To: Design
Subject: Kick-off, waste sorting robot arm

Sorting plants still pick packaging off the belt by hand. The work is dirty, and staff are hard to keep. We want a floor-standing, jointed robot arm with a gripper to take over a picking place. We plan 1,000 a year at a middle price; purchase cost matters, but so do repairs.

What it must do:
- Carry 10 kg, gripper included, at 1.45 m from the upright main axis to the wrist centre.
- Serve chutes all round, with a full turn of the main axis. The three large joints run at 180°/s.
- Approach an item from above or from the side, and turn the gripper once round to line it up.
- Hold packaging up to 180 mm wide and 1 kg, often crushed, torn or wet.
- Return to a point within 1 mm.
- Survive the gripper being driven down onto the belt.

Where it works: two shifts a day in dust and splashes. It stands on our steel stand, whose top is 800 x 550 mm and is drilled to suit for M16 bolts. Cable plugs may overhang. Arm and gripper together stay under 320 kg for the plants' lifting gear.

What it connects to: a separate control cabinet holds the motors' amplifiers on a 370 V DC drive bus and gives 24 V. The plant gives air at 6 bar. The tool face follows ISO 9409-1-40-4-M6.

Safety and faults:
- Each joint can be freed by hand, one at a time, to release a trapped person.
- If control is lost at full speed, the three large joints stop mechanically without scrapping a main casting.
- The arm still knows its position after a year without supply.

We are a foundry and machine shop. We cannot grind gear teeth, and assembly is by hand with common tools.

---

**What the picking place asks**

The worst static case is the arm stretched level. The payload alone gives 10 x 9.81 x 1.365 = 134 N m at the shoulder, taken at the tool face. With the arm's own weight I estimate 554 N m, still to be tested. The main axis turns against no weight, only against inertia.

**1. Six axes and two jaws**

Four axes keep the tool upright, so they cannot come at an item from the side. Six can. A 40 mm suction cup at half a bar below atmosphere holds 0.05 x 1,257 = 63 N on a sound surface and almost nothing on a torn tray. Two jaws do not need a seal.

**2. Where the 1.45 m comes from**

Reach is 150 + 700 + 600 mm: shoulder offset, lower arm, forearm. Without the offset the payload would act 1.45 m from the shoulder instead of 1.30 m and cost 15 N m more. The lower arm stands on one side only, so the forearm can fold back beside it, to 25° from its line. A fork with a web between its cheeks would stop it sooner.

**3. Torque without a gear grinder**

A 6 N m motor straight on a 36.75:1 reducer gives 6 x 36.75 x 0.8 = 176 N m, far too little. Doing it that way needs a 19 N m motor. A bought spur train of 24, 60 and 85 teeth raises the ratio to 130 and moves the motor aside, which frees the joint's middle for cables. All spur gears in the joints' drives are bought with ground flanks.

| Axis | Needed, N m | Motor through gears, N m | Reducer, mean, N m | Rated, N m |
|---|---|---|---|---|
| 1 | acceleration only | 625 | 980 | 620 |
| 2 | 554 (estimate) | 625 | 980 | 620 |
| 3 | 161 (estimate) | 279 | 217 | 190 |
| 4 | 21 | 71 | 38 | 36 |
| 5 | 21 | 29 | 27 | 27 |
| 6 | 1, for 1 kg held 100 mm off centre | 26 | 18 | 11 |

The 21 N m is a 7 kg gripper at 250 mm and a 1 kg item at 435 mm from the wrist centre, tool level: 17.2 + 4.3. With 3 kg in the fingers it is 30 N m, so axis 4 is rated 36 N m; 27 would fall 3 short. The reducers' own bearings carry the links. A thin ball bearing in the nose also supports the forearm.

**4. Iron behind, aluminium in front**

Base, swing and shoulder are grey iron, where mass does little harm. The lower arm is ductile iron. From the elbow on, castings are A356 aluminium, because each kilogram at the elbow costs 1 x 9.81 x 0.7 = 6.9 N m at the shoulder. Three feet do not rock on an uneven stand.

**5. Wrist motors out of the wrist**

A wrist motor is 120 mm long without its shaft, and the fork is 119.5 mm across its two joint faces. Both motors therefore lie in the forearm tube and drive cross shafts through mitre gears. A belt in the far cheek drives axis 5. Spur gears in grease in the near cheek drive axis 6.

**6. Cables through the joints, gripper hose outside**

A loop round the 312 mm base drum would pay out 0.49 m each way, in the dirt. The harness runs through hollow joints instead, with lined ways of 47, 47, 30 and 15 mm. It twists 180° over 0.92 m at axis 1, or 196°/m, and at most 298°/m at axis 3. The cable bears 360°/m. At axis 4 the wrist leads form a coil.

The two wrist reducers are not hollow, so the gripper's air and valve lead run in an outside hose. That limits axis 4 to ±90° and axis 6 to one turn.

**7. A gripper that gives way**

At full stretch, the elbow's 395 N m peak could press a rigid gripper down with 395 / 0.6 = 658 N, and the forearm's weight adds to it. An air bellows at 0.5 bar, held by four chains, yields at an estimated 475 N.

The 40 mm cylinder is rated 680 N on 15 mm pinion radii: 680 x 15 / 2 = 5.1 N m a jaw, or 37 N at a fingertip 137 mm from its pivot. At a friction of 0.5 the two jaws hold 37 N against a 1 kg item's 9.8 N. The fingers are staggered so that they pass each other. A 5 mm tine with 40 N on its tip, 70 mm from the rail, sees 2,800 / 12.3 = 228 MPa, so it is stainless steel 420, not the softer 304 of the fingers.

**8. Stopping a runaway**

A fixed 37 mm buffer against a 16 mm pin at 172 mm radius would take about 18° out of the full turn. A dog that swings 18° each way gives it back. The base pin is tempered steel with a tapered shank, meant to bend and be changed before the iron breaks. Axis 2 has a ribbed polyurethane damper, and axis 3 a steel block with two buffers.

**Making it**

- Large housings: sand cast, since 1,000 a year pays for patterns. They have 1.5° draft and 2 mm of stock on most machined faces.
- Flat covers and cable plates: laser-cut sheet of 3.04 mm, or 4.76 mm where it carries threads.
- Shafts, pins and cable tubes: turned C45, ground at seats and seals. The base's stop pin is turned from tempered 42CrMo4.
- Elbow hood and gripper shroud: moulded ABS. Shoulder damper: moulded polyurethane.
- Jaw bars and rails: sawn from stock sections. Fingers and tines: bent rod.
- Bought: motors with brake and resolver, reducers, gears, bearings, seals, bellows, chains, cylinder, valve.

**Assembly and service**

1. Close the shoulder with its reducer and bolt it to the swing from inside, then screw the main axis's reducer into the swing.
2. Set the stop pin in the base, lower the swing on and bolt it from below with ten M10.
3. Add motors 1 and 2, then the lower arm.
4. Build the elbow and forearm on the bench and bolt them on through the arm's upper cap opening.
5. Draw in the harness. Plug in the wrist's four leads and screw the wrist on.
6. Close hatches and covers, fill the four gear rooms with oil, set the zero marks.
7. Mount the gripper and plug in its hose.

For service the coiled leads stretch, so the wrist is drawn off and unplugged by hand.

**Check against the brief**

- Reach 1.45 m: met, 1,450 mm.
- Payload 10 kg: to be tested at axes 2 and 3, where I estimate 554 of 620 and 161 of 190 N m, and about 24 N m more on each with the tool level and 3 kg in the fingers. Both sums must be redone with weighed parts and axis 5's new drive. At the wrist it is met with the tool hanging at rest, where the weight has no lever about axis 5, but missed with the tool level and 3 kg in the fingers: 30 N m against 27. Axis 5 needs a 100:1 reducer good for more than 30 N m, which may widen the fork and load axes 2 and 3, and equal belt pulleys: its motor, which has no room to grow wider in the forearm tube, then gives 0.48 x 100 x 0.8 = 38 N m at three quarters of the speed. Axis 4 bears the 30 N m, at a rating of 36.
- Full turn: met, ±180°.
- 180°/s: to be tested, above all at axis 2. Lifting at full stretch takes 554 x 3.14 = 1,740 W, against 1,700 x 0.8 = 1,360 W continuous, so it is for short moves only. Motor 2's mean load over a picking cycle must be worked out; if it is too high, the motor must be larger.
- Approach and gripper turn: met, ±90° and 360°.
- Items: width met, about 200 mm between capped fingers for 180 mm. Grip on wet film is to be tested.
- Return within 1 mm: to be tested. Spur backlash on axis 1 takes 0.28 / 85 / 36.75 x 1,450 = 0.13 mm.
- Driven onto the belt: to be tested, once it is worked out whether the bellows' travel covers the arm's stopping distance. If not, it needs a longer bellows or a lower speed near the belt.
- Two shifts, dust and splashes: to be tested. The life of reducers, belt and twisting cables is still to be calculated.
- Stand: met, 706 x 484 mm over feet and sockets on 800 x 550 mm, M16 bolts.
- Mass under 320 kg: to be tested. The budget is 257 kg, but I estimate about 282 kg, so it must be weighed.
- Supplies and tool face: met, 370 V DC, 24 V and 6 bar; four M6 on a 40 mm circle with a 50 mm pilot.
- Freeing by hand: to be tested. Six shrouded buttons release the brakes one at a time, but the gears must be pushed back by hand, and the arm can sink when axis 2 or 3 is freed. The buttons need 24 V, so a 24 V back-up battery of 7 Ah comes with the arm and stands by the cabinet. If the cabinet is dead, it feeds a brake's 2 A and the measurement board's 0.15 A for 7 / 2.15 = 3.3 hours. A 250 kg hand hoist and a sling, kept at the cell, take the weight before either axis is freed. For axis 3 the sling goes round the forearm tube's waist, 0.44 m from that axis, where it bears (161 + 24) / 0.44 = 420 N with the forearm level. For axis 2 it goes there too, or round the lower arm 0.5 m from axis 2 if that place lies farther out on the side to which the arm would sink. It bears (554 + 24) / 1.14 = 510 N with the arm stretched level, and less than (554 - 161 + 24) / 0.5 = 830 N with the lower arm level and the forearm folded back. Round a steep lower arm with the forearm reaching out, an overhead pull would have too little lever. Labels must mark both places, and aren't in the model yet. The mounting instructions, still to be written, must call for anchors overhead, all round the arm, to hang the hoist from.
- Runaway: to be tested on axes 1 and 2. Missed on axis 3, whose buffer takes an estimated 43 J of about 130 J; after such a crash it is changed and the reducer inspected. Its buffers must take more than 130 / 43 = 3 times as much, as a motor still driving at the 395 N m peak adds 395 x 0.0175 = 7 J for each degree they give; this may cost some travel, and the block and the arm's lug must be worked out for the load.
- Position for a year: 2,600 mAh / 0.16 mA = 22 months by calculation, to be tested.
- No gear grinding: met, all gears are bought. Common tools: met, though the forearm's and motor 4's screws need a 300 mm key.
- Price: not costed; our own casting, machining and assembly must be costed, and quotes for bought parts are needed.
- Repairs: not shown; working times and spare part costs have to be added up.

Other trade-offs: a 3 kg item held level asks 17 + 13 = 30 N m of axis 5, above its rating, so until its drive is changed heavy items must hang and move slowly. Fast moves can reach that axis's 37 N m peak, so the new drive must be sized for them too. Axes 4 and 6 have no mechanical stops, so the hose relies on the controller's limits. This stays open: a runaway could tear the hose or, on axis 4, the wrist's leads, so stops or plugs that pull free must be designed.

The model doesn't have the stronger drive of axis 5, the stronger stop of axis 3, the stops or pull-free plugs for axes 4 and 6, or the sling labels yet. All must be worked out and built in before the design is released.

design.py (build123d, millimetres) builds the pieces and their assembly, and ends with product, the parts list, where each made piece names the folder of its shop programs. Its other words: bodies: what moves as one, the first standing still; joins: how the copies of a body hold; joints: a tree, each at 0 in the pose drawn; stops: copies that meet at the end of a range; couples: gears, screws, belts and cables; followers: pushed along until they touch; cables: drawn only; order: each copy with the way it comes from, and how far; show: about six seconds of the product at work; stands: false if it is held, hung or bolted down; mounted: what a wall, door or bench holds; pushed: stays until it is moved on; yearly: how many are made in a year; spec: the ratings, loads, sizes and flows of such a product; drives: what moves each axis; tools: tool points with their payload. Part 1 of 6:

FILE: design.py
"""Six-axis waste sorting arm, 10 kg at 1.45 m, with a two-jaw air gripper on an air bellows."""

import math
from collections import namedtuple
from functools import cache

from build123d import *


# ---------------------------------------------------------------- axes
SHOULDER_X, SHOULDER_Z = 150, 486.5  # height of axis 2 over the floor
ARM, FOREARM, FLANGE_X = 700, 600, 65
POSE = {1: 0, 2: 45, 3: -9, 4: 0, 5: 56, 6: 22}
RANGE = {1: (-180, 180), 2: (-90, 150), 3: (-245, 65), 4: (-200, 200), 5: (-115, 115), 6: (-400, 400)}
TOOL_RANGE = {4: (-90, 90), 5: (-90, 90), 6: (-300, 60)}  # with this gripper; axis 6 turns once round, about where the hose lies unwound

WORLD = Location()
SHOULDER = Pos(SHOULDER_X, 0, SHOULDER_Z)
LOWER = SHOULDER * Rot(0, POSE[2] - 90, 0)
ELBOW = LOWER * Pos(ARM, 0, 0) * Rot(0, 90 + POSE[3], 0)
WRIST = ELBOW * Pos(FOREARM, 0, 0)
TILT = WRIST * Rot(0, POSE[5], 0)
TOOL = TILT * Pos(FLANGE_X, 0, 0) * Rot(0, -90, 0) * Rot(0, 0, -POSE[6])
TO_FAR, TO_NEAR, TO_REAR = Rot(-90, 0, 0), Rot(90, 0, 0), Rot(0, -90, 0)  # turn a piece's z to +y, -y and -x

# ---------------------------------------------------------------- shop sizes
DRAFT, STOCK, EDGE, FACE_MILL = 1.5, 2, 0.4, 63
CLEAR = {3: 3.4, 4: 4.5, 5: 5.5, 6: 6.6, 8: 9, 10: 11}
HEAD = {3: 5.5, 4: 7, 5: 8.5, 6: 10, 8: 13, 10: 16}
SPOT = {3: 6, 4: 8, 5: 9.5, 6: 11, 8: 15, 10: 18}
SOCKET = {3: 2.5, 4: 3, 5: 4, 6: 5, 8: 6, 10: 8}
PITCH = {3: 0.5, 4: 0.7, 5: 0.8, 6: 1, 8: 1.25, 10: 1.5, 12: 1.5, 14: 1.5, 16: 1.5, 20: 1.5}
PLATE, THICK_PLATE, SHEET = 3.04, 4.76, 1.9
SLIP, WIDE_SLIP, TIGHT = 0.04, 0.12, 0.05  # off a pilot that slips in, and off one over 90 across; on one that is pressed in
SEAT, SMALL_SEAT, BOND = 0.012, 0.006, 0.025  # the grip of a bearing's ring, a light grip, and the play of a ring that is bonded
CAP_D, CAP_H, CLAMPING_HOLE = 120, 12, 6.8
CORD, GROOVE_W, GROOVE_H = 2, 2.8, 1.5  # the O-ring round a reducer's pilot is squeezed by a quarter and fills three quarters of its groove
MOTOR_CORD, MOTOR_SEAT, MOTOR_PILOT_H = 3, 4.8, 2.5  # the O-ring under a main motor's pilot is squeezed by 23 per cent
# Gear rooms 1 to 4 hold oil, each with a plug to fill and one to drain; the wrist's hold grease. Their flat joints, the screws that pass
# their walls and the sheet covers are closed with flange sealant. Cap screws are of class 12.9, and all are set with thread locker
BEARINGS = {"686": (6, 13, 5), "688": (8, 16, 5), "608": (8, 22, 7), "6004": (20, 42, 12), "6805": (25, 37, 7), "6816": (80, 100, 10)}

# ---------------------------------------------------------------- machined features
# A feature is cut from a side ("+X", "-Y", ...) and starts at a level on that axis.
# Its points are (y, z), (x, z) or (x, y). It is `above` clear of rough metal over its level.
Facing = namedtuple("Facing", "side level window above", defaults=(None, STOCK))
Bore = namedtuple("Bore", "side level points d depth rough fit above", defaults=(0, False, 0))
Spigot = namedtuple("Spigot", "side level points d depth outer")
Pocket = namedtuple("Pocket", "side level outline depth")
Contour = namedtuple("Contour", "side level outline depth outer")
Flat = namedtuple("Flat", "side level span")
Pad = namedtuple("Pad", "side level points orbit")  # faced at the bottom of a narrow room
Pilot = namedtuple("Pilot", "side level points d depth")  # a seat that no chamfer mill reaches
Drill = namedtuple("Drill", "side level points d depth above", defaults=(0,))
Spot = namedtuple("Spot", "side level points d depth")
Sink = namedtuple("Sink", "side level points d depth")  # ends in the drill's point
Ream = namedtuple("Ream", "side level points d depth")
Tap = namedtuple("Tap", "side level points d depth through", defaults=(False,))
Radial = namedtuple("Radial", "place d depth tap", defaults=(False,))  # a jig-drilled hole, down from its place
Turning = namedtuple("Turning", "outside inside", defaults=((),))  # steps of (diameter, from, to)
Bolts = namedtuple("Bolts", "circle count size")
ORIGIN = [(0, 0)]


def polar(radius, angle, about=(0, 0)):
    return about[0] + radius * math.cos(math.radians(angle)), about[1] + radius * math.sin(math.radians(angle))


def bearing_of(point, seen_from=(0, 0)):
    return math.degrees(math.atan2(point[1] - seen_from[1], point[0] - seen_from[0]))


def ring(bolts, about=(0, 0), turn=0):
    return [polar(bolts.circle / 2, turn + (k + 0.5) * 360 / bolts.count, about) for k in range(bolts.count)]


def paired(points):
    return [(u, way * v) for u, v in points for way in ((1, -1) if v else (1,))]


def corners(u, v):
    return paired([(u, v), (-u, v)])


def outward(side):
    return Vector(*(float(side[0] + "1") * (axis == side[1]) for axis in "XYZ"))


def sign(side):
    return 1 if side[0] == "+" else -1


def plane(side, level):
    return {"X": Plane.YZ.offset(level), "Y": Plane.XZ.offset(-level), "Z": Plane.XY.offset(level)}[side[1]]


def seat(side, level, point):
    """A place on that side of a piece, with z pointing out of it."""
    flat = plane(side, level)
    return Location(Plane(flat.from_local_coords(point), x_dir=flat.x_dir, z_dir=outward(side)))


def disc(d, at=(0, 0)):
    return Face(Wire.make_circle(d / 2, Plane(origin=(*at, 0))))


def polygon(points, radius=0):
    face = Face(Wire.make_polygon([(*p, 0) for p in points]))
    return face.fillet_2d(radius, face.vertices()) if radius else face


def oblong(u0, v0, u1, v1, radius=0):
    return polygon([(u0, v0), (u1, v0), (u1, v1), (u0, v1)], radius)


def wrap(circles, grow=0):
    """The outline of a band laid anticlockwise round circles (u, v, radius); one with a negative radius presses it from outside."""
    circles = [(u, v, r + grow) for u, v, r in circles]
    pairs = list(zip(circles, circles[1:] + circles[:1]))
    leave = [bearing_of(b, a) - math.degrees(math.acos((a[2] - b[2]) / math.dist(a[:2], b[:2]))) for a, b in pairs]
    edges = []
    for k, (a, b) in enumerate(pairs):
        start, sweep = leave[k - 1], (leave[k] - leave[k - 1]) % 360 - 360 * (a[2] < 0)
        edges.append(Edge.make_three_point_arc(*(polar(a[2], start + sweep * t, a) for t in (0, 0.5, 1))))
        edges.append(Edge.make_line(polar(a[2], leave[k], a), polar(b[2], leave[k], b)))
    return Face(Wire(edges))


def sector(inner, outer, start, end, radius):
    arcs = [Edge.make_three_point_arc(*(polar(r, angle) for angle in (start, (start + end) / 2, end))) for r in (inner, outer)]
    face = Face(Wire(arcs + [Edge.make_line(polar(inner, angle), polar(outer, angle)) for angle in (start, end)]))
    return face.fillet_2d(radius, face.vertices())


def prism(side, level, outline, to):
    return Solid.extrude(plane(side, level) * outline, outward("+" + side[1]) * (to - level))


def block(low, high):
    return prism("+Z", low[2], oblong(*low[:2], *high[:2]), high[2])


def drafted(axis, level, outline, to, edge=0):
    """An outline drawn from one level to another with a pattern's draft, its far edge rounded."""
    way = outward("+" + axis) * (to - level)
    face = plane("+" + axis, level) * outline
    solid = Solid.extrude_taper(face if face.normal_at().dot(way) > 0 else -face, way, DRAFT)
    if edge:
        solid = solid.fillet(edge, max(solid.faces(), key=lambda f: f.center().dot(way)).edges())
    return solid


def drafted_sector(axis, level, to, radii, angles, radius):
    lean = abs(to - level) * math.tan(math.radians(DRAFT))
    turn = math.degrees(lean / radii[0])
    ends = [(level, sector(*radii, *angles, radius)), (to, sector(radii[0] + lean, radii[1] - lean, angles[0] + turn, angles[1] - turn, radius))]
    return Solid.make_loft([(plane("+" + axis, z) * face).outer_wire() for z, face in ends], ruled=True)


def parted(axis, parting, outline, low, high, low_edge=0, high_edge=0):
    return drafted(axis, parting, outline, low, low_edge).fuse(drafted(axis, parting, outline, high, high_edge))


def spun(points, radius=0):
    """A solid about z from a half section of (diameter, z), or of (diameter, z, radius) where a corner is rounded."""
    section = polygon([(d / 2, z) for d, z, *_ in points])
    for d, z, *own in points:
        if d and (own or radius):
            section = section.fillet_2d(own[0] if own else radius, [section.vertices().sort_by_distance((d / 2, z))[0]])
    return Solid.revolve(Plane.XZ * section, 360, Axis.Z)


def rod(d, z0, z1, at=(0, 0)):
    return Solid.make_cylinder(d / 2, z1 - z0, Plane(origin=(*at, z0)))


def stepped(steps, bore=False, edge=EDGE):
    """The line of a turned outside or bore as (diameter, z), its edges broken."""
    way, line = -1 if bore else 1, []
    for k, (d, z0, z1) in enumerate(steps):
        drops = [way * (d - steps[j][0]) / 2 if 0 <= j < len(steps) else 9 for j in (k - 1, k + 1)]
        low, high = (min(edge, drop / 2, (z1 - z0) / 3) * (drop > 0.4) for drop in drops)
        line += [(d - 2 * way * low, z0), (d, z0 + low)] if low > 0 else [(d, z0)]
        line += [(d, z1 - high), (d - 2 * way * high, z1)] if high > 0 else [(d, z1)]
    return line


def turned(piece):
    inside = stepped(piece.inside, bore=True) or [(0, piece.outside[0][1]), (0, piece.outside[-1][2])]
    return spun(stepped(piece.outside) + inside[::-1])


def swept(cut):
    """The room that a machined feature clears."""
    if isinstance(cut, Radial):
        return [rod(cut.d, -cut.depth, 1).moved(cut.place)]
    way = sign(cut.side)
    if isinstance(cut, Facing):
        window = oblong(*cut.window, 16) if cut.window else oblong(-900, -900, 900, 900)
        return [prism(cut.side, cut.level, window, cut.level + way * (cut.above + 1))]
    if isinstance(cut, Pad):
        return [rod(FACE_MILL + 2 * cut.orbit, 0, STOCK + 1).moved(seat(cut.side, cut.level, p)) for p in cut.points]
    if isinstance(cut, Flat):
        return [prism(cut.side, cut.level, oblong(-6, cut.span[0], 6, cut.span[1]), cut.level + way * 3)]
    floor = cut.level - way * cut.depth
    if isinstance(cut, Pocket):
        return [prism(cut.side, floor, cut.outline, cut.level + way)]
    if isinstance(cut, Contour):
        return [prism(cut.side, floor, disc(cut.outer) - cut.outline, cut.level + way)]
    top = getattr(cut, "above", 0)
    if isinstance(cut, Spigot):
        section = [(cut.d, -cut.depth), (cut.outer, -cut.depth), (cut.outer, 0), (cut.d - 2 * EDGE, 0), (cut.d, -EDGE)]
    elif isinstance(cut, Sink):
        section = [(0, -cut.depth - 0.3 * cut.d), (cut.d, -cut.depth), (cut.d, 0), (0, 0)]
    elif isinstance(cut, Bore) and cut.fit:
        section = [(0, -cut.depth), (cut.d, -cut.depth), (cut.d, -EDGE), (cut.d + 2 * EDGE, 0), (0, 0)]
    else:
        section = [(0, -cut.depth), (cut.d, -cut.depth), (cut.d, top), (0, top)]
    return [spun(section).moved(seat(cut.side, cut.level, p)) for p in cut.points]


def sealed(bore):
    """A seat with the groove of an O-ring at its mouth."""
    groove = bore._replace(d=bore.d + 2 * GROOVE_W, depth=GROOVE_H, fit=False)
    return groove, bore._replace(level=bore.level - sign(bore.side) * GROOVE_H, depth=bore.depth - GROOVE_H)


def mark(place):
    """A sync mark. Each axis has a pair, which line up at its zero and give the turn counters their start"""
    return Radial(place, 3, 1.5)


def machine(cuts, frame=WORLD):
    """Takes machined features off the piece that is being built."""
    for cut in cuts:
        add([room.moved(frame) for room in swept(cut)], mode=Mode.SUBTRACT, clean=False)


def blend(body, radius):
    """Fillets the corner that the last feature of a casting makes with the rest."""
    fillet(body.edges(Select.NEW), radius)


def whole(solid, *more, less=()):
    solid = solid.fuse(*more) if more else solid
    return (solid.cut(*less) if less else solid).solid()


def build(blank, cuts=()):
    """A piece from its casting, bar or plate and the features that are cut in it."""
    with BuildPart() as piece:
        add(blank)
        machine(cuts)
    return piece.part


# ---------------------------------------------------------------- reducers and motors, inside
# A reducer's z runs from its output face toward its motor; levels: pilot, flange, flange's back, end.
# Each output is tapped from its face, short of the gearing, and takes its screws from the link's side.
Reducer = namedtuple("Reducer", "name ratio output pilot flange levels spigot case_bolts out_bolts tube hub hub_bolts grams")
MAIN = Reducer("hollow cycloidal reducer, size 100, 36.75:1, with angular-contact bearings and output seal", 36.75, 176, 212, 250, (6, 22, 46, 72), (72, 5),
               Bolts(232, 12, 10), Bolts(94, 10, 10), 55, (90, 76, 63), Bolts(77, 6, 6), (7200, 11100, 1200))
THIRD = Reducer("hollow strain wave reducer, size 32, 80:1, with crossed-roller bearing", 80, 100, 116, 142, (3, 12, 28, 43), (48, 3),
                Bolts(130, 12, 5), Bolts(76, 8, 8), 35, (62, 46, 42), Bolts(52, 6, 4), (1300, 1500, 350))
ROLL = Reducer("hollow strain wave reducer, size 25, 30:1, with crossed-roller bearing", 30, 70, 86, 110, (2, 8, 22, 42), (32, 3),
               Bolts(99, 8, 4), Bolts(43, 8, 5), 22, (44, 48, 27), Bolts(35, 4, 4), (700, 650, 150))
BEND = Reducer("flat strain wave reducer, size 17, 100:1, with crossed-roller bearing and shaft seals", 100, 58, 68, 82, (3, 9, 15, 20), (20, 2),
               Bolts(75, 8, 3), Bolts(50, 8, 3), 0, (36, 21, 28.5), None, (190, 220, 70))
TURN = Reducer("slim strain wave reducer, size 17, 50:1, with crossed-roller bearing and shaft seals", 50, 42, 48, 62, (1, 10, 24, 28), (20, 2),
               Bolts(55, 6, 3), Bolts(36, 8, 3), 0, (24, 39, 46), None, (190, 220, 50))
CARRIER_DOWELS = Bolts(130, 2, 12)  # they clock a main reducer's carrier to its link, and back up the screws' friction

# A motor's z runs back from its mounting face; levels: flange, stator's end, brake's end, resolver's end.
Motor = namedtuple("Motor", "name square levels cap pilot bolts shaft key grams")
MAIN_MOTOR = Motor("AC servo motor 1.7 kW, 6 N m, with long sealed shaft, 24 V brake and resolver", 100, (10, 108, 158, 197), 82, 95, Bolts(115, 4, 8), (19, 33, 69), (6, 12), (3600, 1100, 300, 1500))
THIRD_MOTOR = Motor("AC servo motor 750 W, 2.4 N m, with long sealed shaft, 24 V brake and resolver", 80, (8, 80, 110, 130), 60, 70, Bolts(90, 4, 6), (14, 3, 24), (5, 9), (1700, 550, 150, 700))
ROLL_MOTOR = Motor("AC servo motor 400 W, 1.27 N m, with long sealed shaft, 24 V brake and resolver", 60, (7, 76, 106, 124), 48, 50, Bolts(70, 4, 5), (14, 21, 42), (5, 9), (900, 330, 100, 370))
WRIST_MOTOR = Motor("AC servo motor 150 W, 0.48 N m, with long sealed shaft, 24 V brake and resolver", 40, (5, 78, 104, 120), 34, 30, Bolts(46, 4, 3), (8, 35, 42), None, (380, 130, 50, 140))

Gear = namedtuple("Gear", "module teeth width")
CENTRE_GEAR, IDLER, MAIN_PINION = Gear(2, 85, 20), Gear(2, 60, 26), Gear(2, 24, 22)
THIRD_WHEEL, THIRD_PINION = Gear(1.5, 80, 11), Gear(1.5, 44, 11)
ROLL_WHEEL, ROLL_PINION = Gear(1.5, 70, 12), Gear(1.5, 30, 11)
TURN_WHEEL, TURN_IDLER, TURN_PINION = (Gear(1, count, 7.5) for count in (32, 46, 24))
# The spur gears run at up to 15.5 m/s. They are stock wheels, case hardened and ground on the flanks to grade 5, with finished bores.
BACKLASH = 0.07  # off each wheel's teeth: a mesh bears 0.19 off its centres, and the pilots, dowels and bores add up to 0.12
MITRE_TEETH, MITRE_TOE, MITRE_BACK, SMALL_SHAFT, FLAT_X = 20, 7, 15, 8, 3.5
SMALL_PULLEY, LARGE_PULLEY, BELT_PITCH, PULLEY_W, BELT_W, BELT_T = 21, 28, 3, 7.5, 6, 1.2


def apart(a, b):
    return a.module * (a.teeth + b.teeth) / 2


def meshed(gear, at, mate, mate_at, mate_turn):
    """How far a gear is turned so that its teeth lie in its mate's gaps."""
    line = bearing_of(at, mate_at)
    return line + 180 - (0.5 - (line - mate_turn) * mate.teeth / 360 % 1) * 360 / gear.teeth


def idler_place(motor_at):
    a, b, c = apart(CENTRE_GEAR, IDLER), apart(IDLER, MAIN_PINION), math.hypot(*motor_at)
    return polar(a, bearing_of(motor_at) - math.degrees(math.acos((a * a + c * c - b * b) / (2 * a * c))))


# Levels of drives 1 and 2, from the reducer's output face
IDLER_Z, ROOM_Z, DECK_Z, MOTOR_Z = 74, 110, 122, 145
PIN_HEAD, PIN_D, TUBE_SEAL = 25, 20, (MAIN.tube, 70, 8)
DRIVE_1_Z, DRIVE_2_Y, DRIVE_3_Y, DRIVE_4_X, DRIVE_5_Y, DRIVE_6_X = 153, -108, -103, 176, 30, 54
DRIVE_1 = Pos(0, 0, DRIVE_1_Z)
DRIVE_2 = SHOULDER * Pos(0, DRIVE_2_Y, 0) * TO_FAR
DRIVE_3 = ELBOW * Pos(0, DRIVE_3_Y, 0) * TO_FAR
DRIVE_4 = ELBOW * Pos(DRIVE_4_X, 0, 0) * TO_REAR
DRIVE_5 = WRIST * Pos(0, DRIVE_5_Y, 0) * TO_FAR
DRIVE_6 = TILT * Pos(DRIVE_6_X, 0, 0) * TO_REAR
MOTOR_1_AT = (-207, 0)
IDLER_1_AT = idler_place(MOTOR_1_AT)
IDLER_2_AT = polar(apart(CENTRE_GEAR, IDLER), -77)
MOTOR_2_AT = polar(apart(IDLER, MAIN_PINION), -62.5, IDLER_2_AT)
MOTOR_2_TURN = 27.5
MOTOR_3_AT, MOTOR_3_Y = (-apart(THIRD_WHEEL, THIRD_PINION), 0), -33
MOTOR_4_AT, MOTOR_4_X = polar(apart(ROLL_WHEEL, ROLL_PINION), -81.5), 86  # clear of the gear case of axis 3

# ================================================================ base
BASE_D, BASE_H, WELL_D, WEB_Z = 312, 196, 268, 130
FEET, FOOT_R, FOOT_H, FOOT_HOLE, SLEEVE_SEAT = [(230, 0), (-130, 200), (-130, -200)], 42, 28, 18.5, 35
BOX_X, BOX_Y, BOX_H, BOX_WALL = -403, 100, 164, 13
BOX_END_D = 302  # under its roof the box is hollow up to the drum's wall
# Its foot lies deep in the lug, stays straight and is held by a set screw, so that a bent pin is lifted out and changed
STOP_LUG, STOP_LUG_TOP = (120, -42, 209, 42), 125
BASE_PIN_AT, BASE_PIN_Z, BASE_PIN_D, BASE_PIN_L, BASE_PIN_SEAT = (172, 0), 35, 32, 158, 70
BASE_PIN_NECK, BASE_PIN_TIP, BASE_PIN_SHANK = 23, 15, 80
BASE_PIN_FOOT, BASE_PIN_SCREW = BASE_PIN_D - WIDE_SLIP, [(0, BASE_PIN_Z + BASE_PIN_SEAT / 2)]
BASE_PIN_LINE = [(BASE_PIN_FOOT - 2, 0), (BASE_PIN_FOOT, 1), (BASE_PIN_FOOT, BASE_PIN_SEAT), (BASE_PIN_NECK, BASE_PIN_L - BASE_PIN_SHANK),
                 (BASE_PIN_TIP, BASE_PIN_L - EDGE), (BASE_PIN_TIP - 2 * EDGE, BASE_PIN_L)]
BOTTOM_D, BOTTOM_Z, BOTTOM_BOLTS = 290, 10, Bolts(272, 4, 6)
PANEL_SCREWS = [(y, z) for y in (-91, 91) for z in (20, 82, 144)]
BASE_CUTS = [
    Facing("-Z", 0),
    Bore("-Z", 0, ORIGIN, BOTTOM_D + 1, BOTTOM_Z, rough=230),
    Tap("-Z", BOTTOM_Z, ring(BOTTOM_BOLTS), 6, 12),
    Spot("-Z", WEB_Z - STOCK, ring(MAIN.out_bolts), SPOT[10], STOCK),
    Drill("-Z", WEB_Z, ring(MAIN.out_bolts), CLEAR[10], DRIVE_1_Z - WEB_Z + STOCK),
    Drill("-Z", 0, FEET, FOOT_HOLE, FOOT_H),
    Bore("-Z", 0, FEET[1:], SLEEVE_SEAT, 12, fit=True),
    Facing("+Z", BASE_H),
    Bore("+Z", DRIVE_1_Z + STOCK, ORIGIN, MAIN.output + 14, STOCK, rough=58),
    Bore("+Z", DRIVE_1_Z, ORIGIN, MAIN.spigot[0], 6, rough=58, fit=True),
    Ream("+Z", DRIVE_1_Z, ring(CARRIER_DOWELS), CARRIER_DOWELS.size, CARRIER_DOWELS.size),
    Spot("+Z", FOOT_H, FEET, 38, STOCK),
    Spot("+Z", STOP_LUG_TOP, [BASE_PIN_AT], BASE_PIN_D, STOP_LUG_TOP - BASE_PIN_Z),
]
# These holes hold the casting on the mill, and are closed with bungs.
BASE_CLAMPING = Drill("+Z", DRIVE_1_Z - 4, ring(Bolts(222, 8, 6)), CLAMPING_HOLE, DRIVE_1_Z - 2 - WEB_Z)
BOX_ROOF, BASE_SADDLE_X, EARTH_AT = BOX_H - BOX_WALL - 3, -265, (-365, -62)
ARM_BUNDLE, BASE_BUNDLE, WRIST_BUNDLE = 26, 41, 13  # across the harness
LINER_WALL = {BASE_BUNDLE: 1.5, ARM_BUNDLE: 1, WRIST_BUNDLE: 2}  # the lined ways are 47, 30 and 15 wide
# A hinged clamp on two posts holds the harness beyond the cable tubes of axes 1 and 3.
CLAMP_HALF, POST_L, CLAMP_FOOT, CLAMP_H = {BASE_BUNDLE: 42, ARM_BUNDLE: 31}, {BASE_BUNDLE: 15, ARM_BUNDLE: 40}, 6, 18
CLAMP_SCREWS = {bundle: paired([(0, half)]) for bundle, half in CLAMP_HALF.items()}
SADDLE_HALF = {bundle: bundle / 2 + 11.5 for bundle in (ARM_BUNDLE, BASE_BUNDLE)}  # from a saddle's middle to its screws
BASE_SADDLE_HOLES = paired([(BASE_SADDLE_X, SADDLE_HALF[BASE_BUNDLE])])
BASE_JIG = [Tap("-X", BOX_X, PANEL_SCREWS, 6, 13), Drill("+Z", BOX_H, BASE_SADDLE_HOLES, CLEAR[6], BOX_H - BOX_ROOF), Tap("+Z", BOX_H, [EARTH_AT], 6, BOX_H - BOX_ROOF, True),
            Tap("+X", STOP_LUG[2], BASE_PIN_SCREW, 8, STOP_LUG[2] - BASE_PIN_AT[0] - BASE_PIN_D / 2 + 1, True), mark(seat("+Y", 151, (0, 189)))]


@cache
def base_body():
    with BuildPart() as body:
        add(drafted("Z", -STOCK, disc(BASE_D), BASE_H + STOCK))
        add(drafted("Z", -STOCK, oblong(BOX_X - 24, -BOX_Y - 4, 0, BOX_Y + 4), BOX_H, edge=8))
        blend(body, 8)
        for foot in FEET:
            add(drafted("Z", -STOCK, wrap([(0, 0, 110), (*foot, FOOT_R)]), FOOT_H, edge=4))
            blend(body, 5)
        for foot in FEET:
            reach = math.hypot(*foot)
            for side in (-1, 1):
                rib = Solid.make_loft([oblong(120, -6, reach + 8, 6).outer_wire().moved(Pos(0, 0, FOOT_H - 6)), oblong(120, -4, 143, 4).outer_wire().moved(Pos(0, 0, 130))])
                add(rib.moved(Rot(0, 0, bearing_of(foot)) * Pos(0, 32 * side, 0)))
        add(drafted("Z", -STOCK, oblong(*STOP_LUG, 20), STOP_LUG_TOP, edge=2))
        add(drafted("Z", BASE_H + 6, disc(WELL_D + 4), DRIVE_1_Z - 4, edge=5), mode=Mode.SUBTRACT)
        add(drafted("Z", DRIVE_1_Z - 6, disc(MAIN.output + 4), DRIVE_1_Z + STOCK))
    return body.part.solid()


@cache
def base_core():
    with BuildPart() as core:
        add(parted("Z", -STOCK, disc(WELL_D + 14), -32, WEB_Z - STOCK, high_edge=10))
        add([drafted("Z", -STOCK, disc(34, p), 36, edge=6) for p in ring(BOTTOM_BOLTS._replace(circle=284))], mode=Mode.SUBTRACT)
        add(drafted("Z", WEB_Z - 10, disc(62), DRIVE_1_Z + 30))
        add(drafted("Z", -STOCK, oblong(BOX_X - 44, -BOX_Y - 10, BOX_X + 20, BOX_Y + 10), BOX_H + 6) & prism("+X", BOX_X - 60, disc(600), BOX_X))
        add(prism("+X", BOX_X - 5, oblong(BOX_WALL + 4 - BOX_Y, BOX_WALL + 3, BOX_Y - BOX_WALL - 4, BOX_ROOF, 10), -100).cut(rod(BOX_END_D, 0, BOX_H)))
        add(prism("+X", -180, oblong(BOX_WALL + 4 - BOX_Y, BOX_WALL + 3, BOX_Y - BOX_WALL - 4, WEB_Z - 8, 10), -100))
    return core.part.solid()


def make_base():
    return build(whole(base_body(), less=[base_core()]), BASE_CUTS + BASE_JIG + [BASE_CLAMPING])


def make_base_stop_pin():
    return build(spun([(0, 0), *BASE_PIN_LINE, (0, BASE_PIN_L)]))


def pierced(outline, *holes):
    """An outline less groups of holes, each (diameter, points)."""
    return outline.cut(*(disc(d, p) for d, points in holes for p in points)).face()


def flat_piece(outline, thickness, cuts=()):
    with BuildPart() as piece:
        extrude(outline, thickness, dir=(0, 0, 1))
        machine(cuts)
    return piece.part


def bottom_plate_outline():
    return pierced(disc(BOTTOM_D), (CLEAR[6], ring(BOTTOM_BOLTS)))


def make_bottom_plate():
    return flat_piece(bottom_plate_outline(), PLATE)


# The connector plate is drawn as seen from inside the base: x across the robot, y up.
PANEL = Pos(BOX_X - THICK_PLATE, 0, 0) * Location(Plane.YZ)
POWER_AT, SIGNAL_AT, RELEASE_AT, AIR_AT, BOARD_AT, BATTERY_AT = (-15, 38), (71, 36), (-15, 91), (71, 64), (-24, 110), (58, 110)
POWER_WINDOW, POWER_HOLES = (112, 35), corners(65, 16)  # for a heavy-duty socket of size 24B
RELEASE_HOLES, RELEASE_LEAD, BATTERY_HOLES, PANEL_EARTH_AT = [(-53, 0), (53, 0)], (0, -21), paired([(0, 30)]), (44, 67)
BOARD_W, BOARD_H, BOARD_T, BOARD_HOLES, STANDOFF_H = 110, 66, 1.6, corners(50, 28), 12
RESOLVER_PLUGS, SIGNAL_PLUG, BATTERY_PLUG = [(x, y) for y in (27, -27) for x in (-28, 0, 28)], (-49, 0), (49, 0)


def about(centre, points):
    return [(centre[0] + u, centre[1] + v) for u, v in points]


PANEL_THREADS = [(3, about(BATTERY_AT, BATTERY_HOLES)), (4, about(POWER_AT, POWER_HOLES) + about(RELEASE_AT, RELEASE_HOLES) + [PANEL_EARTH_AT]), (20, [SIGNAL_AT]), (12, [AIR_AT])]
PANEL_JIG = [Radial(Pos(*p, THICK_PLATE), d, THICK_PLATE, tap=True) for d, points in PANEL_THREADS for p in points]
PANEL_JIG += [Radial(Pos(*p, THICK_PLATE), 4.2, THICK_PLATE) for p in about(BOARD_AT, BOARD_HOLES)]


def connector_plate_outline():
    w, h = (size / 2 + 0.4 for size in POWER_WINDOW)
    return pierced(oblong(-BOX_Y, 4, BOX_Y, BOX_H - 4, 8) - oblong(-w, -h, w, h, 2).moved(Pos(*POWER_AT)), (CLEAR[6], PANEL_SCREWS), (12.5, about(RELEASE_AT, [RELEASE_LEAD])))


def make_connector_plate():
    return flat_piece(connector_plate_outline(), THICK_PLATE, PANEL_JIG)


def board_outline():
    return pierced(oblong(-BOARD_W / 2, -BOARD_H / 2, BOARD_W / 2, BOARD_H / 2), (3.2, BOARD_HOLES))


def make_measurement_board():
    return flat_piece(board_outline(), BOARD_T)


# A saddle clamps the harness, wrapped in rubber tape, to a wall at y = 0. It is screwed through that wall from outside.
SADDLE_T, SADDLE_FOOT, SADDLE_BAND = 12.7, 12, 7


def saddle_holes(bundle):
    return [Tap("-Y", 0, [(way * SADDLE_HALF[bundle], SADDLE_T / 2) for way in (1, -1)], 6, SADDLE_FOOT, True)]


def saddle_outline(bundle):
    def arch(r, foot):
        return oblong(-r, foot, r, bundle / 2) + (disc(2 * r, (0, bundle / 2)) & oblong(-bundle, bundle / 2, bundle, 2 * bundle))

    feet = oblong(-SADDLE_HALF[bundle] - 7, 0, SADDLE_HALF[bundle] + 7, SADDLE_FOOT, 2)
    return (feet + arch(bundle / 2 + SADDLE_BAND, 0) - arch(bundle / 2, -1)).face()


def make_arm_saddle():
    return flat_piece(saddle_outline(ARM_BUNDLE), SADDLE_T, saddle_holes(ARM_BUNDLE))


def make_base_saddle():
    return flat_piece(saddle_outline(BASE_BUNDLE), SADDLE_T, saddle_holes(BASE_BUNDLE))


# ================================================================ swing, below the motor's flange
SWING_Z, SWING_DECK, SWING_PAD = (DRIVE_1_Z + z for z in (MAIN.levels[2], DECK_Z, MOTOR_Z))
SWING_R, SWING_TOP_R, SWING_WAIST, MOTOR_PAD_D = 150, 112, 232, 138
SHOULDER_SCREWS, SHOULDER_DOWELS = corners(64, 45) + paired([(0, 55)]), [(-80, 0), (80, 0)]
SWING_POSTS = [(v, u) for u, v in CLAMP_SCREWS[BASE_BUNDLE]]
SWING_PLUG, SWING_DRAIN = (-135, -62), (-160, 88)
IDLER_FLOOR = 70
# The stop of axis 1: a dog hangs on a pin under the swing's rear. The base's pin pushes it against a buffer ring on either side,
# so that the axis makes its full turn and stops 3 degrees past each end. The pins are drawn out by their threads.
DOG_AT, DOG_L, DOG_ROOT, DOG_TIP, DOG_T, DOG_SWING = (-258, 0), 95, 22, 9, 15.88, 18
STOP_PIN_D, STOP_PIN_SEAT, STOP_PIN_HEAD = 25, 20, (34, 4)
RING_BORE, RING_D, RING_H, RING_ALONG, FRICTION_T = 24.4, 37, 20, 72, 4.5
DOG_FLANK = DOG_SWING - math.degrees(math.asin((DOG_ROOT - DOG_TIP) / DOG_L))
STOP_PINS = [DOG_AT, *paired([polar(DOG_ROOT + RING_D / 2, DOG_FLANK + 90, polar(RING_ALONG, DOG_FLANK, DOG_AT))])]
STOP_PIN = Turning([(STOP_PIN_HEAD[0], -STOP_PIN_HEAD[1], 0), (STOP_PIN_D + TIGHT, 0, RING_H + STOP_PIN_SEAT)])
STOP_PIN_JIG = [Tap("-Z", -STOP_PIN_HEAD[1], ORIGIN, 10, 14)]
SWING_CUTS = [
    Bore("-Z", SWING_Z - STOCK, ORIGIN, BASE_D - 4, STOCK, rough=202),
    *sealed(Bore("-Z", SWING_Z, ORIGIN, MAIN.pilot, 28, rough=202, fit=True)),
    Tap("-Z", SWING_Z, ring(MAIN.case_bolts), 10, 18),
    Spot("-Z", DRIVE_1_Z + ROOM_Z - STOCK, SHOULDER_SCREWS, SPOT[10], STOCK),
    Drill("-Z", DRIVE_1_Z + ROOM_Z, SHOULDER_SCREWS, CLEAR[10], DECK_Z - ROOM_Z + STOCK),
    Facing("+Z", SWING_PAD),
    Facing("+Z", SWING_DECK, (-119, -160, 170, 160)),
    Bore("+Z", SWING_PAD, [MOTOR_1_AT], MAIN_MOTOR.pilot, MOTOR_SEAT, rough=58, fit=True),
    Tap("+Z", SWING_PAD, ring(MAIN_MOTOR.bolts, MOTOR_1_AT), 8, 17),
    Bore("+Z", SWING_DECK, ORIGIN, TUBE_SEAL[1], TUBE_SEAL[2], rough=57, fit=True),
    Tap("+Z", SWING_DECK, SWING_POSTS, 4, 7),
    Bore("+Z", SWING_DECK + STOCK, [IDLER_1_AT, SWING_PLUG], 30, STOCK),
    Bore("+Z", SWING_DECK, [IDLER_1_AT], PIN_HEAD, DECK_Z - IDLER_FLOOR, fit=True),
    Ream("+Z", DRIVE_1_Z + IDLER_FLOOR, [IDLER_1_AT], PIN_D, 12),
    Tap("+Z", SWING_DECK, [SWING_PLUG], 14, 14, True),
    Ream("+Z", SWING_DECK, SHOULDER_DOWELS, 8, 8),
]
SWING_REAR_CUTS = [
    Bore("-Z", SWING_Z - STOCK, [SWING_DRAIN], 24, STOCK),
    Bore("-Z", SWING_Z - STOCK, STOP_PINS, RING_D + 5, STOCK),
    Bore("-Z", SWING_Z, STOP_PINS, STOP_PIN_D, STOP_PIN_SEAT, fit=True),
]
SWING_JIG = [Tap("-Z", SWING_Z, [SWING_DRAIN], 12, IDLER_FLOOR + 1 - MAIN.levels[2], True), mark(seat("+Y", 149.8, (0, 205)))]
SWING_SINKS = Sink("+Z", SWING_DECK + STOCK, SHOULDER_SCREWS, 15, 6.5)


@cache
def swing_body():
    def outline(drum, lobe):
        return wrap([(0, 0, drum), (*IDLER_1_AT, lobe + 4), (*MOTOR_1_AT, lobe), (IDLER_1_AT[0], -IDLER_1_AT[1], lobe + 4)])

    waist = (SWING_WAIST - SWING_Z + STOCK) * math.tan(math.radians(DRAFT))
    levels = [(outline(SWING_R, 76), SWING_Z - STOCK), (outline(SWING_R - waist, 76 - waist), SWING_WAIST), (outline(SWING_TOP_R, 72), SWING_DECK + STOCK)]
    with BuildPart() as body:
        loft([face.moved(Pos(0, 0, z)) for face, z in levels], ruled=True)
        add(drafted("Z", SWING_DECK, disc(MOTOR_PAD_D, MOTOR_1_AT), SWING_PAD + STOCK))
    return body.part.solid()


@cache
def swing_core():
    floor, roof = DRIVE_1_Z + IDLER_FLOOR + 1, DRIVE_1_Z + ROOM_Z - STOCK
    with BuildPart() as core:
        add(spun([(0, SWING_Z - 32), (205, SWING_Z - 32), (207, SWING_Z - STOCK), (205, SWING_Z + 32), (196, roof), (0, roof)]))
        add(drafted("Z", floor, wrap([(*polar(80, bearing_of(IDLER_1_AT)), 66), (*IDLER_1_AT, 67), (*MOTOR_1_AT, 34), (*SWING_PLUG, 16)]), roof, edge=3))
        add([drafted("Z", roof - 5, disc(61), SWING_DECK + 26), drafted("Z", roof - 5, disc(62, MOTOR_1_AT), SWING_PAD + 26)])
    return core.part.solid()


def make_swing():
    return build(whole(swing_body(), less=[swing_core()]), SWING_CUTS + SWING_REAR_CUTS + SWING_JIG + [SWING_SINKS])


def dog_outline():
    return pierced(wrap([(0, 0, DOG_ROOT), (DOG_L, 0, DOG_TIP)]), (STOP_PIN_D + 0.3, ORIGIN))


def make_stop_dog():
    return flat_piece(dog_outline(), DOG_T)


def make_stop_pin():
    return build(turned(STOP_PIN), STOP_PIN_JIG)


# ================================================================ shoulder
CASE = [(-6, 2, 165), (-72, -150, 26), (46, -214, 44), (78, -198, 40), (100, -158, 54)]
CASE_Y, COVER_Y, CASE_PARTING = DRIVE_2_Y + MAIN.levels[1], -115, 8
BACK_Y, MOTOR_2_Y = DRIVE_2_Y + DECK_Z, DRIVE_2_Y + MOTOR_Z
COVER_SCREWS = [(-127, 93), (-52, 146), (35, 148), (110, 100), (144, 2), (141, -92), (129, -186), (52, -243), (-82, -157), (-135, -78), (-157, 8)]
COVER_SEAT_Y, COVER_DOWELS, COVER_DRAIN = -105, [(74, 130), (-20, -205)], (95, -219)
CASE_BOSS_D = 31  # behind the cover's screws and dowels
FOOT_Z = SWING_DECK - SHOULDER_Z
TOWER = [(-253, FOOT_Z + 10, 12), (-60, FOOT_Z + 10, 12), (12, -10, 70), (-20, 10, 60), (-150, -38, 30), (-240, -120, 25)]
TOWER_NEAR, TOWER_FAR, TOWER_WALL = -70, 84, 10
ROOM_SCREWS = [(-255, -178), (-246, -104), (-160, -19), (-35, 58), (68, 20), (22, -98), (-52, -196), (-150, -198)]
EYE_AT, EYE_R, EYE_HOLE, FILL_AT = (-179, 112), 41, 43, (-95, 157)
UPPER_GLANDS, UPPER_SCREWS = [(-213, -113), (-182, -106)], [(-190, -74), (-160, -113), (-205, -143), (-236, -118)]
LOWER_GLANDS, LOWER_SCREWS = [(-176, -168), (-149, -162)], [(-150, -134), (-197, -163), (-124, -171), (-160, -190)]
GLAND_PAD = [(-160, -190, 14), (-122, -172, 12), (-190, -74, 13), (-236, -118, 13), (-200, -166, 14)]
FOOT_WINDOW = wrap([(*SWING_POSTS[0], 10), (0, 0, 33), (*SWING_POSTS[1], 10), (0, 0, 33)])  # it passes the harness's clamp
CASE_CUTS = [
    Facing("-Y", CASE_Y),
    Tap("-Y", CASE_Y, COVER_SCREWS, 10, 18),
    Tap("-Y", CASE_Y, [FILL_AT], 14, 16, True),
    Ream("-Y", CASE_Y, COVER_DOWELS, 8, 10),
    Pocket("-Y", TOWER_NEAR - STOCK, wrap(GLAND_PAD), STOCK),
    Drill("-Y", TOWER_NEAR, UPPER_GLANDS + LOWER_GLANDS, 18, TOWER_WALL + 2),
    Tap("-Y", TOWER_NEAR, UPPER_SCREWS + LOWER_SCREWS[:-1], 5, TOWER_WALL, True),
    Tap("-Y", TOWER_NEAR, LOWER_SCREWS[-1:], 5, 10),
    Facing("+Y", TOWER_FAR),
    Tap("+Y", TOWER_FAR, ROOM_SCREWS, 6, 12),
    Bore("+Y", MOTOR_2_Y + STOCK, [MOTOR_2_AT], MOTOR_PAD_D + 6, STOCK, rough=58),
    Bore("+Y", MOTOR_2_Y, [MOTOR_2_AT], MAIN_MOTOR.pilot, MOTOR_SEAT, rough=58, fit=True),
    Tap("+Y", MOTOR_2_Y, ring(MAIN_MOTOR.bolts, MOTOR_2_AT, MOTOR_2_TURN), 8, 17),
    Bore("+Y", BACK_Y + STOCK, ORIGIN, TUBE_SEAL[1] + 8, STOCK, rough=57),
    Bore("+Y", BACK_Y, ORIGIN, TUBE_SEAL[1], TUBE_SEAL[2], rough=57, fit=True),
    Spot("+Y", BACK_Y + STOCK, [IDLER_2_AT], 31, STOCK),
    Pilot("+Y", BACK_Y, [IDLER_2_AT], PIN_HEAD, 16),
    Facing("-Z", FOOT_Z, (-300, -110, -33, 120), 4),
    Pocket("-Z", FOOT_Z, FOOT_WINDOW.moved(Pos(-SHOULDER_X, 0)), 30),
    Tap("-Z", FOOT_Z, about((-SHOULDER_X, 0), SHOULDER_SCREWS), 10, 16),
    Ream("-Z", FOOT_Z, about((-SHOULDER_X, 0), SHOULDER_DOWELS), 8, 10),
]

@cache
def case_body():
    with BuildPart() as body:
        add(parted("Y", CASE_PARTING, wrap(CASE, 2.5), CASE_Y - STOCK, BACK_Y + STOCK, high_edge=5))
        add(parted("Y", CASE_PARTING, wrap([(*MOTOR_2_AT, 74), (*IDLER_2_AT, 70)]), -48, BACK_Y + STOCK, 12))
        blend(body, 6)
        add(drafted("Y", CASE_PARTING, disc(MOTOR_PAD_D, MOTOR_2_AT), MOTOR_2_Y + STOCK).cut(drafted("Y", MOTOR_2_Y + 3, disc(46, IDLER_2_AT), CASE_PARTING - 1)))
        add(parted("Y", CASE_PARTING, wrap(TOWER, 2), TOWER_NEAR - STOCK, TOWER_FAR + STOCK, 8))
        blend(body, 5)
        add(parted("Y", CASE_PARTING, wrap([(*FILL_AT, 19), (-100, 110, 24), (-45, 138, 28)]), CASE_Y - STOCK, BACK_Y + STOCK))
        blend(body, 6)
        eye = parted("Y", CASE_PARTING, wrap([(*EYE_AT, EYE_R), (-150, 40, 20), (-100, 135, 21)]), CASE_PARTING - 10, CASE_PARTING + 8, 4, 4)
        hole = spun([(0, -11), (EYE_HOLE + 4, -11), (EYE_HOLE, 0), (EYE_HOLE + 4, 11), (0, 11)]).moved(seat("+Y", CASE_PARTING, EYE_AT))
        add(eye.cut(hole))
        blend(body, 6)
    return body.part.solid()


@cache
def case_cores():
    floor = DRIVE_2_Y + ROOM_Z
    with BuildPart() as gears:
        add(drafted("Y", CASE_Y - STOCK, wrap(CASE, -12), floor))
        add([drafted("Y", floor, disc(CASE_BOSS_D, p), CASE_Y - STOCK) for p in COVER_SCREWS + COVER_DOWELS], mode=Mode.SUBTRACT)
        add(drafted("Y", CASE_Y - STOCK, wrap(CASE, -12), CASE_Y - 30))
        add(drafted("Y", floor, wrap([(*MOTOR_2_AT, 34), (*IDLER_2_AT, 40)]), -36))
        add(drafted("Y", floor, wrap([(*FILL_AT, 9), (-80, 115, 14)]), CASE_Y + 14))
        add([drafted("Y", floor - 4, disc(61), BACK_Y + STOCK), drafted("Y", floor - 4, disc(62, MOTOR_2_AT), MOTOR_2_Y + 26)])
    room = [(u, max(v, FOOT_Z + 40), r - TOWER_WALL + 4) if r < 20 else (u, v, r - TOWER_WALL) for u, v, r in TOWER]
    room[:2] = [(-243, FOOT_Z + 36, 11), (-62, FOOT_Z + 36, 11)]
    with BuildPart() as cables:
        add(parted("Y", TOWER_FAR + STOCK, wrap(room), TOWER_NEAR + TOWER_WALL - STOCK, TOWER_FAR + 30))
        add(prism("+Y", -100, wrap(CASE, 1), BACK_Y + STOCK), mode=Mode.SUBTRACT)
        add([drafted("Y", TOWER_FAR + STOCK, disc(20, p), TOWER_FAR - 26, edge=4) for p in ROOM_SCREWS], mode=Mode.SUBTRACT)
    return gears.part.solid(), cables.part.solid()


def make_shoulder_case():
    return build(whole(case_body(), less=case_cores()), CASE_CUTS)


ARM_SEAL = (160, 180, 7)
IDLER_2_END = 8
LIMIT_HOLES, BLANK_SCREW, BLANK_SEAT_Y = [(-125, 13), (-125, -14), (-158, -17)], [(-103, -40)], COVER_Y + 1.5
COVER_RIB = [(-10, -98), (12, -110), (88, -112)]
# The stop of axis 2: a short lug on the cover under a cap with two long ends, which a lug on the arm meets just past each end of the range.
OVERTRAVEL, DAMPER_R, DAMPER_HALF, DAMPER_END, DAMPER_SKIN = 3, (102, 146), 22, 13.5, 2.5
STOP_LUG_H, DAMPER_SLOTS, DAMPER_SLOT_W, DAMPER_FACE = 21.5, (110.5, 119.5, 128.5, 137.5), 3.1, 4
DAMPER_AT = 270 - sum(RANGE[2]) / 2
DAMPER_SCREW, DAMPER_PIN = ([polar(127, DAMPER_AT + angle)] for angle in (-2.5, 4))
COVER_CUTS = [
    Facing("+Y", CASE_Y),
    *sealed(Bore("+Y", CASE_Y, ORIGIN, MAIN.pilot, 20, rough=172, fit=True)),
    Bore("+Y", CASE_Y - 20, ORIGIN, MAIN.output + 2, 3, rough=172),
    Tap("+Y", CASE_Y, ring(MAIN.case_bolts), 10, 18),
    Ream("+Y", CASE_Y, [IDLER_2_AT], PIN_D, 16),
    Ream("+Y", CASE_Y, COVER_DOWELS, 8, 10),
    Drill("+Y", CASE_Y, COVER_SCREWS, CLEAR[10], CASE_Y - COVER_SEAT_Y + STOCK),
    Bore("-Y", COVER_Y, ORIGIN, ARM_SEAL[1], ARM_SEAL[2], rough=172, fit=True),
    Bore("-Y", COVER_Y, COVER_SCREWS[:-1] + [COVER_DRAIN], 34, COVER_SEAT_Y - COVER_Y),
    Pocket("-Y", COVER_Y, polygon([(-184, -41), (-109, -20), (-109, 20), (-184, 38)], 9), COVER_SEAT_Y - COVER_Y),
    Tap("-Y", COVER_SEAT_Y, LIMIT_HOLES, 8, 10),
    Spot("-Y", COVER_Y, BLANK_SCREW, SPOT[5], BLANK_SEAT_Y - COVER_Y),
    Tap("-Y", BLANK_SEAT_Y, BLANK_SCREW, 4, 7),
    Tap("-Y", COVER_Y - STOP_LUG_H, DAMPER_SCREW, 6, 12),
    Ream("-Y", COVER_Y - STOP_LUG_H, DAMPER_PIN, 5, 8),  # takes the calibration pin
]
COVER_JIG = [Tap("-Y", COVER_SEAT_Y, [COVER_DRAIN], 12, CASE_Y - COVER_SEAT_Y, True), mark(seat("-Y", COVER_Y, (0, -95)))]
COVER_SINKS = Sink("+Y", CASE_Y + STOCK, COVER_SCREWS[:-1], 15, 6.5)


def stop_lug(axis, level, to, turn=0):
    return drafted_sector(axis, level, to, (DAMPER_R[0] + 3, DAMPER_R[1] - 3), (turn + DAMPER_END - DAMPER_HALF, turn + DAMPER_HALF - DAMPER_END), 3)


@cache
def cover_body():
    with BuildPart() as body:
        add(drafted("Y", CASE_Y + STOCK, wrap(CASE), COVER_Y, edge=6))
        add(stop_lug("Y", COVER_Y, COVER_Y - STOP_LUG_H, DAMPER_AT))
        add(spun([(47, -1), (60, -1), (59, 1, 0.8), (48, 1, 0.8)]).moved(seat("-Y", COVER_Y, IDLER_2_AT)))
        add([drafted("Y", COVER_Y + 1, wrap([(*a, r), (*b, r)]), COVER_Y - h, edge=1) for a, b, r, h in zip(COVER_RIB, COVER_RIB[1:], (2.5, 3), (1.3, 1.6))])
        add(drafted("Y", COVER_Y - 1, disc(175), CASE_Y + 3), mode=Mode.SUBTRACT)
    return body.part.solid()


def make_shoulder_cover():
    return build(cover_body(), COVER_CUTS + COVER_JIG + [COVER_SINKS])


def damper_body():
    return drafted_sector("Z", 0, STOP_LUG_H + DAMPER_SKIN, DAMPER_R, (-DAMPER_HALF, DAMPER_HALF), 4)


def damper_room():
    """What the lug takes up, the slots between the ribs, and the holes for the screw's bush and the calibration pin."""
    reach = {r: DAMPER_HALF - math.degrees(DAMPER_FACE / r) for r in DAMPER_SLOTS}
    slots = [drafted_sector("Z", 0, STOP_LUG_H - 0.5, (r - DAMPER_SLOT_W / 2, r + DAMPER_SLOT_W / 2), (-reach[r], reach[r]), 0.9) for r in DAMPER_SLOTS]
    holes = [rod(d, STOP_LUG_H - 1, STOP_LUG_H + DAMPER_SKIN).moved(Rot(0, 0, -DAMPER_AT) * Pos(*at[0])) for d, at in ((8.7, DAMPER_SCREW), (6, DAMPER_PIN))]
    return whole(stop_lug("Z", 0, STOP_LUG_H), *slots, *holes)


def make_shoulder_damper():
    return build(whole(damper_body(), less=[damper_room()]))


ROOM_SADDLE_AT, ROOM_SADDLE_SLOPE = (-84, -70), 42
ROOM_SADDLE_HOLES = [polar(SADDLE_HALF[ARM_BUNDLE], ROOM_SADDLE_SLOPE + turn, ROOM_SADDLE_AT) for turn in (90, -90)]


def room_cover_outline():
    return pierced(wrap([(u, v + 3 * (r < 20), r - 1) for u, v, r in TOWER]), (CLEAR[6], ROOM_SCREWS + ROOM_SADDLE_HOLES))


def make_room_cover():
    return flat_piece(room_cover_outline(), PLATE)


def upper_plate_outline():
    return pierced(wrap([(*p, 8) for p in (UPPER_SCREWS[1], UPPER_SCREWS[0], UPPER_SCREWS[3], UPPER_SCREWS[2])]), (CLEAR[5], UPPER_SCREWS))


def lower_plate_outline():
    return pierced(wrap([(*p, 8) for p in (LOWER_SCREWS[2], LOWER_SCREWS[0], LOWER_SCREWS[1], LOWER_SCREWS[3])]), (CLEAR[5], LOWER_SCREWS))


UPPER_PLATE_JIG = [Radial(Pos(*p, THICK_PLATE), d, THICK_PLATE, tap=True) for p, d in zip(UPPER_GLANDS, (16, 12))]
LOWER_PLATE_JIG = [Radial(Pos(*p, THICK_PLATE), d, THICK_PLATE, tap=True) for p, d in zip(LOWER_GLANDS, (16, 12))]


def make_upper_gland_plate():
    return flat_piece(upper_plate_outline(), THICK_PLATE, UPPER_PLATE_JIG)


def make_lower_gland_plate():
    return flat_piece(lower_plate_outline(), THICK_PLATE, LOWER_PLATE_JIG)


def channel(width, leg, x0, x1):
    """A bent U along x: its web lies on z = 0, its legs stand up."""
    outer = oblong(-width / 2, 0, width / 2, leg + 20, 2 * SHEET)
    inner = oblong(SHEET - width / 2, SHEET, width / 2 - SHEET, leg + 30, SHEET)
    return prism("+X", x0, (outer - inner - oblong(-width, leg, width, leg + 40)).face(), x1)


# The cable guard's web is its roof; its foot lies on the upper gland plate and its apron hangs over the glands.
GUARD_W, GUARD_DROP, GUARD_FOOT, GUARD_HOLE_Z = 42, 48, 22, 14
GUARD_X0, GUARD_APRON_X, GUARD_FOOT_X, GUARD_X1, GUARD_CORNER = -50, -10, -26, 10, 22


def make_cable_guard():
    with BuildPart() as guard:
        add(channel(GUARD_W, GUARD_DROP, GUARD_X0, GUARD_X1))
        half = GUARD_W / 2
        add(prism("+Y", half - 2 * SHEET, oblong(GUARD_APRON_X, -1, GUARD_X1 + 1, 60), half + 1), mode=Mode.SUBTRACT)
        add(prism("+Y", half - 5, polygon([(GUARD_X0, GUARD_DROP - GUARD_CORNER), (GUARD_X0 + GUARD_CORNER, GUARD_DROP), (GUARD_X0, GUARD_DROP)]), half + 1), mode=Mode.SUBTRACT)
        add(prism("+Y", -half - 1, oblong(GUARD_X0 - 1, -1, GUARD_FOOT_X, 60), 2 * SHEET - half), mode=Mode.SUBTRACT)
        add(prism("+Y", -half - 1, oblong(GUARD_X0, GUARD_FOOT, GUARD_X1 + 1, 60), 5 - half), mode=Mode.SUBTRACT)
        machine([Drill("-Y", -half, [(0, GUARD_HOLE_Z)], CLEAR[5], SHEET)])
    return guard.part


# ================================================================ lower arm
ARM_INNER, ARM_PARTING, ARM_WALL = -128, -150, 7
ARM_ENDS = [(77, -229), (53, -188)]  # half width and outer face at axes 2 and 3
LOW_CAP_Y, HIGH_CAP_Y, LOW_FLOOR, HIGH_FLOOR = -240, -215, -134, -134
BOSS_HALF = 37.5
ARM_PADS = [(-221, paired([(276, BOSS_HALF)])), (-212, paired([(424, BOSS_HALF)]))]  # level and places of the bosses for extra loads
ARM_BOSSES = [p for _, points in ARM_PADS for p in points]
ARM_EAR, ARM_EAR_Y = [(620, 48, 6), (672, 50, 10), (644, 66, 6)], (-166, ARM_INNER - 6)  # on the beam's flank, beside the upper hub
ELBOW_SEAL, ELBOW_END, TRACK_L = (100, 116, 7), [(ARM, 0)], 12
# A hatch in the inner face carries the harness's saddle, which is screwed to it outside the arm
ARM_HATCH_AT, ARM_HATCH_Y, ARM_HATCH_HALF, ARM_WINDOW_HALF = (ARM / 2, 0), -123, (66, 44), (47.5, 34.5)
ARM_HATCH_SCREWS, ARM_SADDLE_HOLES = about(ARM_HATCH_AT, corners(56.5, 27)), about(ARM_HATCH_AT, paired([(0, SADDLE_HALF[ARM_BUNDLE])]))
ARM_EARTH_AT = (ARM / 2 - 76, -20)
